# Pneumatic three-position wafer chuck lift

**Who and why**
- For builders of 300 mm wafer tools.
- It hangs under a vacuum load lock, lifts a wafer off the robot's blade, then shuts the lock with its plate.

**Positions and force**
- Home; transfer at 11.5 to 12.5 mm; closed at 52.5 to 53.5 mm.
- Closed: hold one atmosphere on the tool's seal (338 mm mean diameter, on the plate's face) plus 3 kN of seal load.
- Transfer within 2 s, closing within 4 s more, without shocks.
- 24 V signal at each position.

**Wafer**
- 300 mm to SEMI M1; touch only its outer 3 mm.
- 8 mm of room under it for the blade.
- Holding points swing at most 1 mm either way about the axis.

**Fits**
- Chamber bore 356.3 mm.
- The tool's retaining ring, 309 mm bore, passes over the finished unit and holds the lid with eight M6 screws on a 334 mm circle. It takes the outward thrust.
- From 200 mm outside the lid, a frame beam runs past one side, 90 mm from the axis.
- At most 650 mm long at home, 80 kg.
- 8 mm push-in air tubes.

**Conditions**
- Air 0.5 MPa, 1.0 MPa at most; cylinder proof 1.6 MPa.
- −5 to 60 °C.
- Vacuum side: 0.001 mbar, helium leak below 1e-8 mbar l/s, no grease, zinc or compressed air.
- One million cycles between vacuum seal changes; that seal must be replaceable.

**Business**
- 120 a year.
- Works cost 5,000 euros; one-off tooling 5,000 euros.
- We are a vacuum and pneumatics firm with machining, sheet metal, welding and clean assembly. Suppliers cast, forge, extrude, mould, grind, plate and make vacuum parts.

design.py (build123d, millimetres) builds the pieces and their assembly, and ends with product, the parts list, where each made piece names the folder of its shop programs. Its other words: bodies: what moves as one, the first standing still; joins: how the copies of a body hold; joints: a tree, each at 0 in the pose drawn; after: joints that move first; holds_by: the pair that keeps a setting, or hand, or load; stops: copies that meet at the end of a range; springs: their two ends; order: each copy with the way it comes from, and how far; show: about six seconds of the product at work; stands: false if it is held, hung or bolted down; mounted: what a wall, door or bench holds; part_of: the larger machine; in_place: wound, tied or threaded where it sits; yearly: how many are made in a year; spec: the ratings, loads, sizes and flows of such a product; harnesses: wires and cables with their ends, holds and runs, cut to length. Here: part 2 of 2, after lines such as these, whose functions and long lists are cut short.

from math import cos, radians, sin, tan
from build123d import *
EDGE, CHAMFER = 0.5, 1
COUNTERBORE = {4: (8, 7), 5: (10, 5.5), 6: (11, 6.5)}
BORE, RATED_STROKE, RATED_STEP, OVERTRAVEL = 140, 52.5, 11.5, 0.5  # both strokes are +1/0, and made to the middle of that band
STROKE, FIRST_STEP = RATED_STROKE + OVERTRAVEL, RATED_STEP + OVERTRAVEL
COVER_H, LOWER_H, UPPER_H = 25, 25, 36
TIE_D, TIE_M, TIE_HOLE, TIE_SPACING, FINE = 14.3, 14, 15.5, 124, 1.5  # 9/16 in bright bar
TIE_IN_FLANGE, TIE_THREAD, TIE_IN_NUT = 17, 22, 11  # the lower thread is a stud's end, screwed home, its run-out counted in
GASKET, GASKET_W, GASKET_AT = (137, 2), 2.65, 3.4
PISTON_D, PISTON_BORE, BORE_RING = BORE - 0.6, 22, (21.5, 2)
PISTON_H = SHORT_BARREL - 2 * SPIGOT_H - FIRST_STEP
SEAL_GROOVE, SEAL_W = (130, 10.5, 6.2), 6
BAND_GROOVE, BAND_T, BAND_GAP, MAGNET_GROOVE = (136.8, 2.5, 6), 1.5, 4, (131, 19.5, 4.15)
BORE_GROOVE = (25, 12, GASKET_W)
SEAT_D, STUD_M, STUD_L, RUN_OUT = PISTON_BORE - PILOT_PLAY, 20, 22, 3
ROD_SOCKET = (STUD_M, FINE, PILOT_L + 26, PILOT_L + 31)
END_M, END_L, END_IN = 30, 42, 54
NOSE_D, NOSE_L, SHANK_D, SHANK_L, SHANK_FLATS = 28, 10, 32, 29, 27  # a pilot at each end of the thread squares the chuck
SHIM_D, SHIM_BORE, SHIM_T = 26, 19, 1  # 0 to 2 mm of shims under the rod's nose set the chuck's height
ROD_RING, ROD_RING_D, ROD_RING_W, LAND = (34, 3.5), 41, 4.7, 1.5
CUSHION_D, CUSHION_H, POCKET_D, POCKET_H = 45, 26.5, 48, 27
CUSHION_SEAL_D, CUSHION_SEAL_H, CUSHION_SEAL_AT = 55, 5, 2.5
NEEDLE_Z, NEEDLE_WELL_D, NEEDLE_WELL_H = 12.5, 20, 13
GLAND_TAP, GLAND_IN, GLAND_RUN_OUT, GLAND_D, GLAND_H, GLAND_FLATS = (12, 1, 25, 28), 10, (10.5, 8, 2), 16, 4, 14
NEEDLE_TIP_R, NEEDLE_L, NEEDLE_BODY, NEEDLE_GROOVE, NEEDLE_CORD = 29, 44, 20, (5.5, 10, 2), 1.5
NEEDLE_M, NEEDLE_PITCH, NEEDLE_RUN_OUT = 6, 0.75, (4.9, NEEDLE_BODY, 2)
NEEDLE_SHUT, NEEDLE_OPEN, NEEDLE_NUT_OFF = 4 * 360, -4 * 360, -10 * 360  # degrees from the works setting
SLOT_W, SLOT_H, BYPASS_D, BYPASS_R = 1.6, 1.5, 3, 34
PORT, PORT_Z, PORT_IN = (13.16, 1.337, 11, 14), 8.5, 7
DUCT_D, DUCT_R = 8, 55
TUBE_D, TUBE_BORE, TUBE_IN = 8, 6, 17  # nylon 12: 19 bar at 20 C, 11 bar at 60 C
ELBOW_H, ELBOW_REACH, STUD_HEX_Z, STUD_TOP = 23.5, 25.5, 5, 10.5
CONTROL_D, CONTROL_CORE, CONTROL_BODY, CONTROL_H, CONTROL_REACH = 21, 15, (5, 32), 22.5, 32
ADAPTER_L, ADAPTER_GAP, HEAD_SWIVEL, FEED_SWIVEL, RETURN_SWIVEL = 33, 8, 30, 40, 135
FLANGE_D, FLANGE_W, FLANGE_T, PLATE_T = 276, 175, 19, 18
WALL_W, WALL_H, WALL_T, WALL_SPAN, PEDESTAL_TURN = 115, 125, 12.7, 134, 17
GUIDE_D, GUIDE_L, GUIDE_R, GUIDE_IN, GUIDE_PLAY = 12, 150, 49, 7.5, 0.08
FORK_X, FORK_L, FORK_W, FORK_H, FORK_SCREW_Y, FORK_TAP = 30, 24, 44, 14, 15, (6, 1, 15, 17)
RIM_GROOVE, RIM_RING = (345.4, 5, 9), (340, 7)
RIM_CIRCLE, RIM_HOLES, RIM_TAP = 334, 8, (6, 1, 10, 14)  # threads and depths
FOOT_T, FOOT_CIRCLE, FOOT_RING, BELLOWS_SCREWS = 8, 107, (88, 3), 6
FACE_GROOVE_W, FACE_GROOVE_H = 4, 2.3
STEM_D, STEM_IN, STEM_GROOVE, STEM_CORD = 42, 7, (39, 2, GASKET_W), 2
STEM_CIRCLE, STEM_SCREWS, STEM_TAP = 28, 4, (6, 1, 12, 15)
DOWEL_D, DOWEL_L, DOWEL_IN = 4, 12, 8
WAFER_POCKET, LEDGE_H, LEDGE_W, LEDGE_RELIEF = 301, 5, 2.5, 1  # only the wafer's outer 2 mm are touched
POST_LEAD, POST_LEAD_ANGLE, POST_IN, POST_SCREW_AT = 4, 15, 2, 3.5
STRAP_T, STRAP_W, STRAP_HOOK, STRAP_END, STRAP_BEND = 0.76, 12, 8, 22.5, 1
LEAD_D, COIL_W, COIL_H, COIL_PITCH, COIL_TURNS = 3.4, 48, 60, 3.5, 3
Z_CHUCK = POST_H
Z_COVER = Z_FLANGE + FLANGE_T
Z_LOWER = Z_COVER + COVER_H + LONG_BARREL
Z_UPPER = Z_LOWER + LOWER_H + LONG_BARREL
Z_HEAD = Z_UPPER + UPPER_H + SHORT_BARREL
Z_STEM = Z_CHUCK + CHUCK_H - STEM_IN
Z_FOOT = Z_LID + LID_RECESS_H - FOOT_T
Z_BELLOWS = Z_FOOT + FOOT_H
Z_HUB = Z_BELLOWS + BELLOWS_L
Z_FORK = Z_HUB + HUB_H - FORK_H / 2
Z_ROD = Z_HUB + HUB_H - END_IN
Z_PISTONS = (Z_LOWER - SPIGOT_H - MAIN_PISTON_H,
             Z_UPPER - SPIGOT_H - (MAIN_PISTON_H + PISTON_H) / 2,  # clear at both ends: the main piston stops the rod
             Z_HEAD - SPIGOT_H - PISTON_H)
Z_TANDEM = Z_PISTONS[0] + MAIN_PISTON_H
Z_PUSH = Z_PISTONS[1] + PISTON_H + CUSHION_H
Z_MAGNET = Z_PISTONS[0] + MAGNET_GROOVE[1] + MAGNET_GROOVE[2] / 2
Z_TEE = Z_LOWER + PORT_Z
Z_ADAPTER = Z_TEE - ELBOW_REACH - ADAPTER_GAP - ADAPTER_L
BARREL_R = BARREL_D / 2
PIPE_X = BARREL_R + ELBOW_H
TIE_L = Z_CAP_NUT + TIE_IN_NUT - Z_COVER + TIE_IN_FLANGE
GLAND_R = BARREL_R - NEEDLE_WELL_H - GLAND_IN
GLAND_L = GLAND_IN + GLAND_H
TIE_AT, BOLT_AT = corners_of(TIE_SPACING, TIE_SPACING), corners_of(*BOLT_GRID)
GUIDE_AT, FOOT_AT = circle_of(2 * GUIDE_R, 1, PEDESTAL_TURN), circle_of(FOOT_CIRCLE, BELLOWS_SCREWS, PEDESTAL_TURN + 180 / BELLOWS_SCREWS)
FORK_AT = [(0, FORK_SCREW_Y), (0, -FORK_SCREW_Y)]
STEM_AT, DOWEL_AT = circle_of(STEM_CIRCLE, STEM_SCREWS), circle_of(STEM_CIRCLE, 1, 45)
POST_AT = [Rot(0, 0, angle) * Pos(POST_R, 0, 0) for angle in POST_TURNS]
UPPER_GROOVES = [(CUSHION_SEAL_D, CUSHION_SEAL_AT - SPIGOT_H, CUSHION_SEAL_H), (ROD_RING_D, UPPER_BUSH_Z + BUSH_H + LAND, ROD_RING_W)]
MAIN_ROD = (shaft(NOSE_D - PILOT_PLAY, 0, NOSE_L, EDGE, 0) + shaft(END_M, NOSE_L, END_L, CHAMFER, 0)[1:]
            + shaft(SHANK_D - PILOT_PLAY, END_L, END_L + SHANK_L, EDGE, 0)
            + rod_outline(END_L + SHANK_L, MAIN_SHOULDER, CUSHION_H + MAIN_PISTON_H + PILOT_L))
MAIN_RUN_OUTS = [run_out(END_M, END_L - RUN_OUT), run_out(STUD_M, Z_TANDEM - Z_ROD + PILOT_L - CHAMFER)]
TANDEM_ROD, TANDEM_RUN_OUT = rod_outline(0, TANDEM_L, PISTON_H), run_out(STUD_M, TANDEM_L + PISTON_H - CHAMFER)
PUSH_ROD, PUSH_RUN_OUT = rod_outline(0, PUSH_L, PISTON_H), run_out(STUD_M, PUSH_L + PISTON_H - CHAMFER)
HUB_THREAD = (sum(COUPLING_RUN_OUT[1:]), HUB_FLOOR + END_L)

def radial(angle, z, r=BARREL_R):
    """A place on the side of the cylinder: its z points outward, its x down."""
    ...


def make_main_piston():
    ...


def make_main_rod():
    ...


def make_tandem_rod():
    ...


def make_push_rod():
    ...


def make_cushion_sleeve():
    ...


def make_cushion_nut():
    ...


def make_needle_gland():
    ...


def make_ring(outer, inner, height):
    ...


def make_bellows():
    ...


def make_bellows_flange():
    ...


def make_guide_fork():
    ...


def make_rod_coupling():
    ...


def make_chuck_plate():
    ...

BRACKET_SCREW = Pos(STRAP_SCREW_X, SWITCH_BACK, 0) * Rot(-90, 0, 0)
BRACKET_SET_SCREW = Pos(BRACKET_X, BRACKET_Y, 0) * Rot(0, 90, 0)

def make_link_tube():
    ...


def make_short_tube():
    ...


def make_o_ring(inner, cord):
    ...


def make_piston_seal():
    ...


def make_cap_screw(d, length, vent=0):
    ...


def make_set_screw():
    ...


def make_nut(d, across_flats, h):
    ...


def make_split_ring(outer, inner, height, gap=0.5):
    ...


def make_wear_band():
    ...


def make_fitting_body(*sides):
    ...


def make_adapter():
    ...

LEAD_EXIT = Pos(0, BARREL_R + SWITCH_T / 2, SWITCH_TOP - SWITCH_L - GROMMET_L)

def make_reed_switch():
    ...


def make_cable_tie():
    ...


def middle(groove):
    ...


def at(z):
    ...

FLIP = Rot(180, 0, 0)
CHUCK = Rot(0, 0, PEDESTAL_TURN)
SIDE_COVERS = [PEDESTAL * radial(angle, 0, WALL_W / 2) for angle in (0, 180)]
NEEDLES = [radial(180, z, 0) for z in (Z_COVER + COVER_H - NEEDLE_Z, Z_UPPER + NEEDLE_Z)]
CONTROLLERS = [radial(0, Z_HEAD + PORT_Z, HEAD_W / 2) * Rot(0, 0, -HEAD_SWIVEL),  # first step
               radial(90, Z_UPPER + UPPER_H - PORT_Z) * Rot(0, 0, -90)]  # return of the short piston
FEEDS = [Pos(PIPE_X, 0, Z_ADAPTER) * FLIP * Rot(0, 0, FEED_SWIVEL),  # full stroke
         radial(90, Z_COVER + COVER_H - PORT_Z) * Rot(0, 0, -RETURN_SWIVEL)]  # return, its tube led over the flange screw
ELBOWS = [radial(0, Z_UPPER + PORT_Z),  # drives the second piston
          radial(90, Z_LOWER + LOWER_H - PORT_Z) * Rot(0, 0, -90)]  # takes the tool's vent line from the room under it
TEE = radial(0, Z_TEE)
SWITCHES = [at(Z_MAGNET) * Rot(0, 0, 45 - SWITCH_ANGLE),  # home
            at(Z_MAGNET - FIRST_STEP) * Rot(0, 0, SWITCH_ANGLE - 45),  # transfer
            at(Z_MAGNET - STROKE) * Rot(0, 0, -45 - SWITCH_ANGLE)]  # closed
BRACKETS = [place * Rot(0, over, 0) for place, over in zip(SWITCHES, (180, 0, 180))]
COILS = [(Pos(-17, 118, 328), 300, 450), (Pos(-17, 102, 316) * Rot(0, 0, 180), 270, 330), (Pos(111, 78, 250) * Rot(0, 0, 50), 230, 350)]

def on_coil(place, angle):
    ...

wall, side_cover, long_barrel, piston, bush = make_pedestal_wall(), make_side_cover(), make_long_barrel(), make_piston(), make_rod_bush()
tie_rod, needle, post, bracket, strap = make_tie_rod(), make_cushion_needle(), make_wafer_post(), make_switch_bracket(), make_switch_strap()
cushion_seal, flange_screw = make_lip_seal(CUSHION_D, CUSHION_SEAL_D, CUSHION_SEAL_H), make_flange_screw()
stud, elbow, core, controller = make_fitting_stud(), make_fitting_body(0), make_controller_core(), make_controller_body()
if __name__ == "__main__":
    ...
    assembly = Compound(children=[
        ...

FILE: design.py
        at(Z_UPPER + UPPER_GROOVES[0][1] + CUSHION_SEAL_H) * FLIP * cushion_seal,  # Cushion seal-2
        *[place * at(NEEDLE_TIP_R) * needle for place in NEEDLES],  # Cushion needle
        *[place * at(NEEDLE_TIP_R + middle(NEEDLE_GROOVE)) * make_o_ring(NEEDLE_GROOVE[0], NEEDLE_CORD) for place in NEEDLES],  # Needle O-ring
        *[place * at(GLAND_R) * make_needle_gland() for place in NEEDLES],  # Needle gland
        *[place * at(GLAND_R + GLAND_L) * make_nut(NEEDLE_M, 10, 3) for place in NEEDLES],  # Needle nut
        at(Z_ROD) * make_main_rod(),  # Main rod-1
        at(Z_PISTONS[0]) * FLIP * make_cushion_sleeve(),  # Cushion sleeve-1
        at(Z_PISTONS[0]) * make_main_piston(),  # Main piston-1
        at(Z_MAGNET - 2) * make_split_ring(BORE - 1, MAGNET_GROOVE[0], 4),  # Magnet ring-1
        at(Z_TANDEM) * make_tandem_rod(),  # Tandem rod-1
        *[at(z) * piston for z in Z_PISTONS[1:]],  # Piston
        at(Z_PUSH - CUSHION_H) * make_cushion_nut(),  # Cushion nut-1
        at(Z_PUSH) * make_push_rod(),  # Push rod-1
        at(Z_PISTONS[2] + PISTON_H) * make_nut(STUD_M, 30, 18),  # Piston nut-1
        *[at(z + middle(SEAL_GROOVE)) * make_piston_seal() for z in Z_PISTONS],  # Piston seal
        *[at(z + BAND_GROOVE[1] + 0.1) * make_wear_band() for z in Z_PISTONS],  # Wear band
        *[at(z + middle(BORE_GROOVE)) * make_o_ring(*BORE_RING) for z in Z_PISTONS],  # Bore O-ring
        at(Z_ROD - SHIM_T) * make_ring(SHIM_D, SHIM_BORE, SHIM_T),  # Height shim-1
        at(Z_FOOT) * make_bellows_flange(),  # Bellows flange-1
        at(Z_FOOT + FOOT_T + FACE_GROOVE_H / 2) * make_o_ring(*FOOT_RING),  # Flange O-ring-1
        *[Pos(x, y, Z_FOOT + COUNTERBORE[5][1]) * FLIP * make_cap_screw(5, 10, 1.2) for x, y in FOOT_AT],  # Bellows screw
        at(Z_BELLOWS) * make_bellows(),  # Bellows-1
        CHUCK * at(Z_STEM) * make_rod_coupling(),  # Rod coupling-1
        CHUCK * at(Z_FORK) * make_guide_fork(),  # Guide fork-1
        *[CHUCK * radial(0, Z_FORK, FORK_X + FORK_L) * Pos(x, y, -COUNTERBORE[6][1]) * make_cap_screw(6, 30) for x, y in FORK_AT],  # Fork screw
        at(Z_STEM + middle(STEM_GROOVE)) * make_o_ring(STEM_GROOVE[0], STEM_CORD),  # Stem O-ring-1
        CHUCK * Pos(*DOWEL_AT[0], Z_STEM + DOWEL_IN - DOWEL_L) * make_ring(DOWEL_D, 1, DOWEL_L),  # Dowel-1
        CHUCK * at(Z_CHUCK) * make_chuck_plate(),  # Chuck plate-1
        *[CHUCK * Pos(x, y, Z_CHUCK + COUNTERBORE[6][1]) * FLIP * make_cap_screw(6, 20, 1.5) for x, y in STEM_AT],  # Chuck screw
        *[CHUCK * place * post for place in POST_AT],  # Wafer post
        *[CHUCK * place * Pos(POST_SCREW_AT, 0, COUNTERBORE[4][1]) * FLIP * make_cap_screw(4, 16, 1) for place in POST_AT],  # Post screw
        *[place * core for place in CONTROLLERS],  # Controller core
        *[place * controller for place in CONTROLLERS],  # Controller body
        *[place * core for place in FEEDS],  # Feed controller core
        *[place * controller for place in FEEDS],  # Feed controller body
        *[place * stud for place in ELBOWS],  # Elbow stud
        *[place * elbow for place in ELBOWS],  # Elbow body
        TEE * stud,  # Tee stud-1
        TEE * make_fitting_body(0, 180),  # Tee body-1
        Pos(PIPE_X, 0, Z_TEE + ELBOW_REACH - TUBE_IN) * make_link_tube(),  # Link tube-1
        Pos(PIPE_X, 0, Z_ADAPTER + ADAPTER_L - TUBE_IN) * make_short_tube(),  # Short tube-1
        Pos(PIPE_X, 0, Z_ADAPTER) * make_adapter(),  # Adapter-1
        *[place * bracket for place in BRACKETS],  # Switch bracket
        *[place * BRACKET_SET_SCREW * at(TIE_D / 2 + 6) * make_set_screw() for place in BRACKETS],  # Set screw
        *[place * make_reed_switch() for place in SWITCHES],  # Reed switch
        *[place * strap for place in BRACKETS],  # Switch strap
        *[place * BRACKET_SCREW * at(STRAP_T) * make_cap_screw(4, 10) for place in BRACKETS],  # Strap screw
        *[on_coil(place, angle) * make_cable_tie() for place, _, angle in COILS],  # Cable tie
    ])


def copies(name, count):
    return [f"{name}-{i + 1}" for i in range(count)]


def made(name, material, finish, **more):
    return {name: {"folder": name.lower().replace(" ", "_"), "material": material, "finish": finish, **more}}


def bought(name, material, finish, grams, **more):
    return {"bought": name, "material": material, "finish": finish, "grams": grams, **more}


def o_ring(inner, cord, rubber):
    return {"bought": f"ORING {inner}x{cord}", "material": f"rubber {rubber}", "finish": "black rubber"}


def thread(male, d, pitch, z0, z1, x=0, y=0):
    return {"male": male, "d": d, "pitch": pitch, "from": [x, y, z0], "to": [x, y, z1]}


def vented_screw(d, pitch, length, grams):
    return bought(f"vented socket cap screw M{d}x{length}, A4, silver plated", "stainless steel 316", "stainless", grams,
                  threads=[thread(True, d, pitch, 0, -length)])


def needle_thread(z):
    d, pitch, depth, _ = GLAND_TAP
    return [{"male": False, "d": d, "pitch": pitch, "from": [NEEDLE_WELL_H - BARREL_R, 0, z], "to": [depth - BARREL_R, 0, z]}]


def point(place, x=0, y=0, z=0):
    return list((place * Pos(x, y, z)).position)


def way(place, x=0, y=0, z=1):
    return list((place * Pos(x, y, z)).position - place.position)


def put(names, side=(0, 0, 1), travel=60):
    return {"put": [names] if isinstance(names, str) else names, "from": list(side), "travel": travel}


def group(name, first, *steps):
    return {"group": name, "steps": [{"put": [first]}, *steps]}


def piston_rings(n):
    return [put(f"{ring}-{n}") for ring in ("Bore O-ring", "Wear band", "Piston seal")]


def needle_steps(n):
    return [group(f"needle {n}", f"Cushion needle-{n}", put(f"Needle O-ring-{n}", RIGHT), put(f"Needle gland-{n}", LEFT)),
            put(f"@needle {n}", LEFT), put(f"Needle nut-{n}", LEFT)]


def needle_joints(n, place):
    """The needle is captive between its seat and its gland. A screwdriver holds it through the lock nut's box spanner."""
    screw = {"type": "screw", "at": point(place, z=GLAND_R + GLAND_L), "axis": RIGHT, "pitch": NEEDLE_PITCH,
             "holds_by": [f"Needle nut-{n}", f"Needle gland-{n}"]}
    return [{"name": f"cushion {n}", "on": "frame", "moves": f"needle {n}", "range": [NEEDLE_OPEN, NEEDLE_SHUT], "after": {f"lock {n}": -NEEDLE_SHUT}, **screw},
            {"name": f"lock {n}", "on": f"needle {n}", "moves": f"needle nut {n}", "range": [NEEDLE_NUT_OFF, 0], "comes_out": True, **screw}]


def lead(n, name, *lengths):
    """A switch's two-core lead, which ends open for the tool's input; lengths run from hold to hold."""
    switch, (place, start, tie) = SWITCHES[n - 1] * LEAD_EXIT, COILS[n - 1]
    via, holds = ["switch", lengths[0]], {}
    for angle in range(start, start + 360 * COIL_TURNS - 30, 30):
        here = on_coil(place, angle) * Pos(COIL_PITCH * (1 - (angle - tie) / 360), 0, 0)
        if (angle - tie) % 360 == 0:
            holds[f"tie {len(holds) + 1}"] = {"by": f"Cable tie-{n}", "at": point(here), "along": way(here)}
            via += [f"tie {len(holds)}", lengths[len(holds)]]
        elif cos(radians(angle - tie)) < 0.7:
            via.append(point(here))
    return {"name": f"{name} lead",
            "ends": {"switch": {"on": f"Reed switch-{n}", "by": "lead", "at": point(switch), "out": BELOW},
                     "tool": {"by": "open", "at": via.pop(), "out": way(here, z=-1)}},
            "holds": holds,
            "runs": [{"via": [*via, "tool"], "dressed": True}],
            "cables": [{"kind": "2x0.2 grey cable", "d": LEAD_D, "from": "switch", "to": "tool",
                        "cores": [["+24V", "1", "1", "brown", 0.05], [name.upper(), "2", "2", "blue", 0.05]]}]}


def air(mouth, out):
    return {"of": "air", "bar": 10, "in": mouth, "out": out, "bore": 4}


BELOW, LEFT, RIGHT, BEHIND = (0, 0, -1), (-1, 0, 0), (1, 0, 0), (0, 1, 0)
ALUMINIUM, STAINLESS, ROD_STEEL = "aluminium 6061-T6", "stainless steel 304", "steel C45"
RESIN, YELLOW_ZINC, BRIGHT_TURNED = "#d6d6c8 plastic", "#bfb072 zinc steel", "#b4bab8 aluminium"
PIPE_THREAD = [thread(True, *PORT[:2], 0, -PORT_IN)]
METER_OUT, METER_IN = (f"speed controller R1/4, 8 mm tube, meter-{side}, 10 bar" for side in ("out", "in"))
ELBOW, BRANCH_TEE = "push-in elbow R1/4, 8 mm tube, 10 bar", "push-in branch tee R1/4, 8 mm tube, 10 bar"
CUSHIONS = list(zip((1, 2), NEEDLES, ("Rod cover-1", "Upper divider-1")))
THROTTLES = [(kind, n, place) for kind, places in (("Controller", CONTROLLERS), ("Feed controller", FEEDS)) for n, place in enumerate(places, 1)]
SOCKETS = {**{f"{kind} body-{n}": place * radial(0, CONTROL_H, CONTROL_REACH) for kind, n, place in THROTTLES},
           "Elbow body-2": ELBOWS[1] * radial(0, ELBOW_H, ELBOW_REACH)}
STEP_IN, STEP_BACK, DRIVE_IN, RETURN_IN, VENT = (point(place, z=-2) for place in SOCKETS.values())
FORK_WAY = [(0, 0, FORK_H + EDGE), (EDGE - GUIDE_D, 0, 0), (0, (FORK_W + GUIDE_D) / 2 + EDGE, 0), (WALL_W, 0, 0)]  # round the guide rod

product = {
    "name": "Pneumatic wafer chuck lift",
    "yearly": 120,
    "pieces": {
        **made("Lid", STAINLESS, "stainless"),
        **made("Pedestal wall", STAINLESS, "stainless"),
        **made("Pedestal plate", STAINLESS, "stainless"),
        **made("Side cover", STAINLESS, "stainless"),
        **made("Cylinder flange", "mild steel S235", "nickel", threads=[thread(False, TIE_M, FINE, 0, FLANGE_T, x, y) for x, y in TIE_AT]),
        **made("Rod cover", ALUMINIUM, BRIGHT_TURNED, threads=needle_thread(COVER_H - NEEDLE_Z)),
        **made("Lower divider", ALUMINIUM, BRIGHT_TURNED),
        **made("Upper divider", ALUMINIUM, BRIGHT_TURNED, threads=needle_thread(NEEDLE_Z)),
        **made("Head cover", ALUMINIUM, "#bdbaa8 anodised aluminium"),
        **made("Long barrel", "aluminium 6063-T6", "anodised aluminium"),
        **made("Short barrel", "aluminium 6063-T6", "anodised aluminium"),
        **made("Tie rod", ROD_STEEL, YELLOW_ZINC, threads=[thread(True, TIE_M, FINE, 0, TIE_IN_FLANGE), thread(True, TIE_M, FINE, TIE_L - TIE_THREAD, TIE_L)]),
        **made("Rod bush", "bronze CuSn12", "bronze"),
        **made("Divider bush", "bronze CuSn12", "bronze"),
        **made("Cushion needle", "stainless steel 303", "stainless", threads=[thread(True, NEEDLE_M, NEEDLE_PITCH, sum(NEEDLE_RUN_OUT[1:]), NEEDLE_L)]),
        **made("Needle gland", "brass C360", "brass", threads=[thread(True, *GLAND_TAP[:2], 0, GLAND_RUN_OUT[1]), thread(False, NEEDLE_M, NEEDLE_PITCH, 0, GLAND_L)]),
        **made("Main rod", ROD_STEEL, "chrome", threads=[thread(True, END_M, FINE, NOSE_L, END_L - RUN_OUT), thread(True, STUD_M, FINE, MAIN_RUN_OUTS[1][1] + RUN_OUT, MAIN_ROD[-1][1])]),
        **made("Tandem rod", ROD_STEEL, "chrome", threads=[thread(False, STUD_M, FINE, 0, ROD_SOCKET[2]), thread(True, STUD_M, FINE, TANDEM_RUN_OUT[1] + RUN_OUT, TANDEM_ROD[-1][1])]),
        **made("Push rod", ROD_STEEL, "chrome", threads=[thread(True, STUD_M, FINE, PUSH_RUN_OUT[1] + RUN_OUT, PUSH_ROD[-1][1])]),
        **made("Main piston", ALUMINIUM, "aluminium"),
        **made("Piston", ALUMINIUM, "aluminium"),
        **made("Cushion sleeve", "stainless steel 303", "stainless"),
        **made("Cushion nut", "stainless steel 303", "stainless", threads=[thread(False, STUD_M, FINE, 0, CUSHION_H)]),
        **made("Bellows", "stainless steel 316L", "stainless"),
        **made("Bellows flange", "stainless steel 316L", "stainless"),
        **made("Guide fork", "bronze CuSn12", "bronze"),
        **made("Rod coupling", STAINLESS, "stainless", threads=[thread(False, END_M, FINE, *HUB_THREAD)]),
        **made("Chuck plate", STAINLESS, "stainless"),
        **made("Wafer post", "PEEK", "#a9a59a plastic"),
        **made("Switch bracket", ALUMINIUM, "aluminium"),
        **made("Switch strap", STAINLESS, "stainless"),
        **made("Link tube", "PA12", "#e6d9a0 plastic", tube=TUBE_D, flexible=True),
        **made("Short tube", "PA12", "#ecead8 plastic", tube=TUBE_D, flexible=True),
        "Flange screw": {"bought": "ISO4762 M16x40", "finish": "stainless"},
        "Lock washer": bought("spring lock washer M16, DIN 7980, square section, 16.2 x 24.4 x 3.5", "stainless steel", "stainless", 6),
        "Cap nut": bought("cap nut M14x1.5, small hexagon 19 across flats, 19 high", "steel", YELLOW_ZINC, 20, threads=[thread(False, TIE_M, FINE, 0, TIE_IN_NUT + 3)]),
        "Tie washer": bought("plain washer M14, small series, 15 x 24 x 2.5", "steel", YELLOW_ZINC, 5.4),
        "Cover screw": {"bought": "ISO4762 M4x10", "finish": "stainless"},
        "Cover washer": bought("spring lock washer M4, DIN 7980, square section, 4.1 x 7 x 1.2", "stainless steel", "stainless", 0.2),
        "Fork screw": {"bought": "ISO4762 M6x30", "finish": "stainless"},
        "Bellows screw": vented_screw(5, 0.8, 10, 3),
        "Chuck screw": vented_screw(6, 1, 20, 6.5),
        "Post screw": vented_screw(4, 0.7, 16, 2.4),
        "Strap screw": {"bought": "ISO4762 M4x10", "finish": "stainless"},
        "Set screw": {"bought": "ISO4026 M4x6"},
        "Dowel": bought("vented dowel pin 4 x 12, A4", "stainless steel 316", "stainless", 1.1),
        "Height shim": bought("shim ring 19 x 26 x 1, DIN 988", "stainless steel", "stainless", 2),
        "Guide rod": bought("hardened and ground linear shaft 12 g6 x 150", "stainless steel 440C", "stainless", 130),
        "Weld bead": bought("TIG filler rod ER308L, as laid in a 4 mm fillet", "stainless steel 304L", "stainless", 7),
        "Piston nut": {"bought": "ISO4032 M20x1.5"},
        "Needle nut": {"bought": "ISO4035 M6x0.75"},
        "Rim O-ring": o_ring(*RIM_RING, "FKM"),
        "Flange O-ring": o_ring(*FOOT_RING, "FKM"),
        "Stem O-ring": o_ring(STEM_GROOVE[0], STEM_CORD, "FKM"),
        "Barrel gasket": o_ring(*GASKET, "NBR"),
        "Piston seal": bought("double-acting pneumatic piston lip seal 140 x 130 x 6", "rubber NBR", "black rubber", 15),
        "Bore O-ring": o_ring(*BORE_RING, "NBR"),
        "Divider seal": o_ring(*ROD_RING, "NBR"),
        "Needle O-ring": o_ring(NEEDLE_GROOVE[0], NEEDLE_CORD, "NBR"),
        "Rod seal": bought("pneumatic rod seal 35 x 45 x 7, u-cup, 16 bar", "rubber NBR", "black rubber", 4),
        "Wiper": bought("rod wiper 35 x 43 x 5, 7 over the lip", "rubber NBR", "black rubber", 2.5),
        "Cushion seal": bought("pneumatic cushion seal 45 x 55 x 5, one-way lip", "rubber NBR", "black rubber", 4),
        "Wear band": bought("split piston guide ring 139.8 x 136.8 x 5.8", "acetal (POM)", "white plastic", 5, flexible=True),
        "Magnet ring": bought("rubber-bonded ferrite piston magnet 139 x 131 x 4", "rubber NBR", "black rubber", 25),  # ferrite powder in NBR
        "Controller core": bought(METER_OUT, "brass", "nickel", 45, threads=PIPE_THREAD),
        "Controller body": bought(METER_OUT, "pbt", RESIN, 9),
        "Feed controller core": bought(METER_IN, "brass", "nickel", 45, threads=PIPE_THREAD),
        "Feed controller body": bought(METER_IN, "pbt", RESIN, 9),
        "Elbow stud": bought(ELBOW, "brass", "nickel", 16, threads=PIPE_THREAD),
        "Elbow body": bought(ELBOW, "pbt", RESIN, 5),
        "Tee stud": bought(BRANCH_TEE, "brass", "nickel", 16, threads=PIPE_THREAD),
        "Tee body": bought(BRANCH_TEE, "pbt", RESIN, 8),
        "Adapter": bought("push-in female connector Rc1/4, 8 mm tube, 10 bar", "brass", "#6f6248 nickel", 34, threads=[thread(False, *PORT[:2], 0, PORT[2])]),
        "Cable tie": bought("black nylon tie, 3.6 wide, closed flat round three turns", "pa66", "black plastic", 0.7, flexible=True),
        "Reed switch": bought("cylinder reed switch 24 V 50 mA with lead", "pbt", "#3f9a70 plastic", 20),
    },
    "bodies": {
        "frame": ["Lid-1"],
        "ram": ["Main rod-1", "Cushion sleeve-1", "Main piston-1", "Magnet ring-1", "Tandem rod-1", "Piston-1", "Cushion nut-1",
                *copies("Piston seal", 2), *copies("Wear band", 2), *copies("Bore O-ring", 2), "Height shim-1", "Rod coupling-1",
                "Guide fork-1", *copies("Fork screw", 2), "Stem O-ring-1", "Dowel-1",
                "Chuck plate-1", *copies("Chuck screw", STEM_SCREWS), *copies("Wafer post", 4), *copies("Post screw", 4)],
        "pusher": ["Push rod-1", "Piston-2", "Piston nut-1", "Piston seal-3", "Wear band-3", "Bore O-ring-3"],
        **{f"needle {n}": [f"Cushion needle-{n}", f"Needle O-ring-{n}"] for n, _, _ in CUSHIONS},
        **{f"needle nut {n}": [f"Needle nut-{n}"] for n, _, _ in CUSHIONS},
    },
    "joins": [
        *[[wall, other, "weld"] for wall in copies("Pedestal wall", 2) for other in ("Lid-1", "Pedestal plate-1")],  # TIG fillets on both sides, in a jig
        *[[f"Weld bead-{n}", f"Pedestal wall-{n}", "weld"] for n in (1, 2)],
        ["Bellows-1", "Bellows flange-1", "weld"],  # micro-TIG on this lip and on the coupling's, in a jig that clocks flat to holes
        ["Rod bush-1", "Rod cover-1", "press"], ["Divider bush-1", "Lower divider-1", "press"], ["Rod bush-2", "Upper divider-1", "press"],
        ["Dowel-1", "Rod coupling-1", "press"],
        ["Tandem rod-1", "Main rod-1", "glue"], ["Cushion nut-1", "Tandem rod-1", "glue"], ["Piston nut-1", "Push rod-1", "glue"],  # thread locker
        ["Rod coupling-1", "Main rod-1", "glue"],  # low-strength thread locker only: it is undone against the fork in service
        *[[f"Needle gland-{n}", housing, "glue"] for n, _, housing in CUSHIONS],  # thread locker
        ["Rim O-ring-1", "Lid-1", "snap"],  # no barb: stretched over the rim into its groove
        # The fittings' sprung collets bite the tubes
        ["Link tube-1", "Elbow body-1", "clamp"], ["Link tube-1", "Tee body-1", "clamp"],
        ["Short tube-1", "Tee body-1", "clamp"], ["Short tube-1", "Adapter-1", "clamp"],
    ],
    "joints": [
        {"name": "stroke", "type": "slide", "on": "frame", "moves": "ram", "at": [0, 0, Z_COVER], "axis": BELOW,
         "range": [0, STROKE], "holds_by": "load"},
        # The push rod drives the ram ahead of it, and air holds it; without air its seal's friction bears its weight
        {"name": "first step", "type": "slide", "on": "frame", "moves": "pusher", "at": [0, 0, Z_PISTONS[2]], "axis": BELOW,
         "range": [0, FIRST_STEP], "after": {"stroke": FIRST_STEP}, "holds_by": ["Piston seal-3", "Short barrel-1"]},
        *[joint for n, place, _ in CUSHIONS for joint in needle_joints(n, place)],
    ],
    "stops": [
        {"joint": "stroke", "at": 0, "between": ["Main piston-1", "Lower divider-1"]},
        {"joint": "stroke", "at": STROKE, "between": ["Main piston-1", "Rod cover-1"]},
        {"joint": "first step", "at": 0, "between": ["Piston-2", "Head cover-1"]},
        {"joint": "first step", "at": FIRST_STEP, "between": ["Piston-2", "Upper divider-1"]},
        *[{"joint": f"cushion {n}", "at": NEEDLE_SHUT, "between": [f"Cushion needle-{n}", seat]} for n, _, seat in CUSHIONS],
        *[{"joint": f"cushion {n}", "at": NEEDLE_OPEN, "between": [f"Cushion needle-{n}", f"Needle gland-{n}"]} for n, _, _ in CUSHIONS],
    ],
    # The bellows is a vacuum wall, edge-welded to the coupling as to the flange, and only a weak spring
    "springs": [{"copy": "Bellows-1", "from": ["frame", [0, 0, Z_BELLOWS]], "to": ["ram", [0, 0, Z_HUB]]}],
    "harnesses": [lead(1, "Home", 138, 178, 159, 63), lead(2, "Transfer", 92, 177, 158, 97), lead(3, "Closed", 117, 177, 158, 72)],
    "order": [
        {"put": ["Lid-1"]}, put(copies("Pedestal wall", 2)), put(copies("Weld bead", 2), travel=130), put("Pedestal plate-1"),
        put("Guide rod-1", travel=160),  # the cylinder's flange shuts it in
        group("rod cover", "Rod cover-1", put("Rod bush-1"), put("Rod seal-1", BELOW), put("Wiper-1", BELOW), put("Cushion seal-1"),
              put("Barrel gasket-1"), *needle_steps(1)),
        group("lower divider", "Lower divider-1", put("Divider bush-1"), put("Divider seal-1", BELOW), put("Barrel gasket-2", BELOW),
              put("Barrel gasket-3"), put(["Tee stud-1", "Tee body-1"], RIGHT)),
        group("upper divider", "Upper divider-1", put("Rod bush-2", BELOW), put("Divider seal-2"), put("Cushion seal-2", BELOW),
              put("Barrel gasket-4", BELOW), put("Barrel gasket-5"), *needle_steps(2), put(["Elbow stud-1", "Elbow body-1"], RIGHT)),
        group("head", "Head cover-1", put("Barrel gasket-6", BELOW)),
        group("main piston", "Main piston-1", *piston_rings(1), put("Magnet ring-1"), put("Cushion sleeve-1", BELOW),
              put("Main rod-1", BELOW, 90), put("Tandem rod-1")),
        group("second piston", "Piston-1", *piston_rings(2)),
        group("short piston", "Piston-2", *piston_rings(3), put("Push rod-1", BELOW), put("Piston nut-1")),
        group("cylinder", "Cylinder flange-1", put("@rod cover"), put("Long barrel-1"), put("@main piston", travel=230),
              put("@lower divider", travel=160), put("@second piston"), put("Cushion nut-1"), put("Long barrel-2", travel=130),
              put("Link tube-1"), put("@upper divider"), put("Short barrel-1"), put("@short piston", travel=90), put(copies("Tie rod", 4)),
              put("Switch bracket-3", travel=330), put(copies("Switch bracket", 2), travel=290),
              *[put(f"Set screw-{n}", way(place * BRACKET_SET_SCREW), 20) for n, place in enumerate(BRACKETS, 1)],
              put("@head"), put(copies("Tie washer", 4)), put(copies("Cap nut", 4))),
        put("@cylinder", travel=100), put(copies("Lock washer", 4)), put(copies("Flange screw", 4)),
        group("feedthrough", "Bellows flange-1", put("Bellows-1"), put("Rod coupling-1", travel=130),
              put("Height shim-1"), put("Dowel-1", BELOW), put("Stem O-ring-1", BELOW)),
        # With the rod drawn out, the feedthrough is spun on by hand, its flange turning with it. The fork then holds the
        # coupling while the rod is tightened to 50 Nm, and the flange is bolted last: no torque passes through the bellows
        put("Flange O-ring-1", BELOW), put("@feedthrough", BELOW, 150),
        {"put": ["Guide fork-1"], "path": [way(CHUCK, *move) for move in FORK_WAY]}, put(copies("Fork screw", 2), way(CHUCK, *RIGHT)),
        put(copies("Bellows screw", BELLOWS_SCREWS), BELOW),
        put("Rim O-ring-1", BELOW), put("Chuck plate-1", BELOW), put(copies("Chuck screw", STEM_SCREWS), BELOW),
        put(copies("Wafer post", 4), BELOW), put(copies("Post screw", 4), BELOW),
        *[step for n, place in enumerate(SWITCHES, 1) for step in
          (put(f"{name}-{n}", way(place, 0, 1, 0), 30) for name in ("Reed switch", "Switch strap", "Strap screw"))],
        put(["Elbow stud-2", "Elbow body-2"], BEHIND), put("Short tube-1", BELOW, 25), put("Adapter-1", BELOW, 25),
        *[put([f"{kind} core-{n}", f"{kind} body-{n}"], way(place), 20) for kind, n, place in THROTTLES],
        *[step for n, place in enumerate(SIDE_COVERS, 1) for step in
          (put(f"Side cover-{n}", way(place)), *(put([f"{name}-{2 * n - 1}", f"{name}-{2 * n}"], way(place)) for name in ("Cover washer", "Cover screw")))],
        {"put": copies("Cable tie", 3), "in_place": "tied"},  # closed last, round the coiled leads, which alone carry them
    ],
    "show": [
        {"move": {"first step": FIRST_STEP, "stroke": FIRST_STEP}, "seconds": 1},
        {"move": {"stroke": STROKE}, "seconds": 2},
        {"move": {"stroke": FIRST_STEP}, "seconds": 2},
        {"move": {"first step": 0, "stroke": 0}, "seconds": 1},
    ],
    "stands": False,
    "mounted": ["Lid-1"],
    "part_of": "vacuum load lock of a wafer tool",
    "spec": {
        "size": [360, 360, 590], "grams": 68000, "wafer": 300, "bar": 10, "mbar": 0.001, "range_c": [-5, 60], "volts": 24,
        "vacuum": ["Lid-1", "Bellows flange-1", "Bellows-1", "Rod coupling-1", "Chuck plate-1", *copies("Wafer post", 4)],
        "mates": [["Wafer post-1", "wafer pocket 300", [0, 0, LEDGE_H], BELOW],  # four ledges, no closed ring
                  *[[copy, f"push-in {TUBE_D}", point(place), way(place)] for copy, place in SOCKETS.items()],
                  ["Lid-1", f"PCD {RIM_CIRCLE}"]],
        # At the usual 5 bar, the return side vented; return air at 2.5 bar, which holds the ram on the push rod, takes 3600 N off
        "work": [{"drive": "stroke", "by": "fluid", "out": "stroke", "travel": RATED_STROKE, "newtons": 14000, "rated": 14900},
                 {"drive": "first step", "by": "fluid", "out": "first step", "travel": RATED_STEP, "newtons": 7000, "rated": 7700}],
        "loads": [{"in": "Short barrel-1", "bar": 10}, {"in": "Long barrel-2", "bar": 10},
                  {"in": "Long barrel-1", "bar": 22},  # in the cushion, with its needle shut
                  {"on": "Chuck plate-1", "newtons": 29800, "way": [0, 0, 1]}],  # both pistons at the rated 10 bar
        "flows": [air(STEP_IN, [DUCT_R, 0, Z_HEAD - 3]), air(STEP_BACK, [0, DUCT_R, Z_UPPER + UPPER_H + 3]),
                  air(DRIVE_IN, [DUCT_R, 0, Z_LOWER - 3]), air(DRIVE_IN, [POCKET_D / 2 + 2, 0, Z_UPPER + PORT_Z]),
                  air(RETURN_IN, [0, POCKET_D / 2 + 2, Z_COVER + COVER_H - PORT_Z]), air(VENT, [0, DUCT_R, Z_LOWER + LOWER_H + 3]),
                  *[{**air([-BYPASS_R, 0, z], point(place, z=POCKET_D / 2 + 1)), "bore": 0.5, "open": {f"cushion {n}": 0}, "shut": {f"cushion {n}": NEEDLE_SHUT}}
                    for (n, place, _), z in zip(CUSHIONS, (Z_COVER + COVER_H, Z_UPPER))]],
    },
}
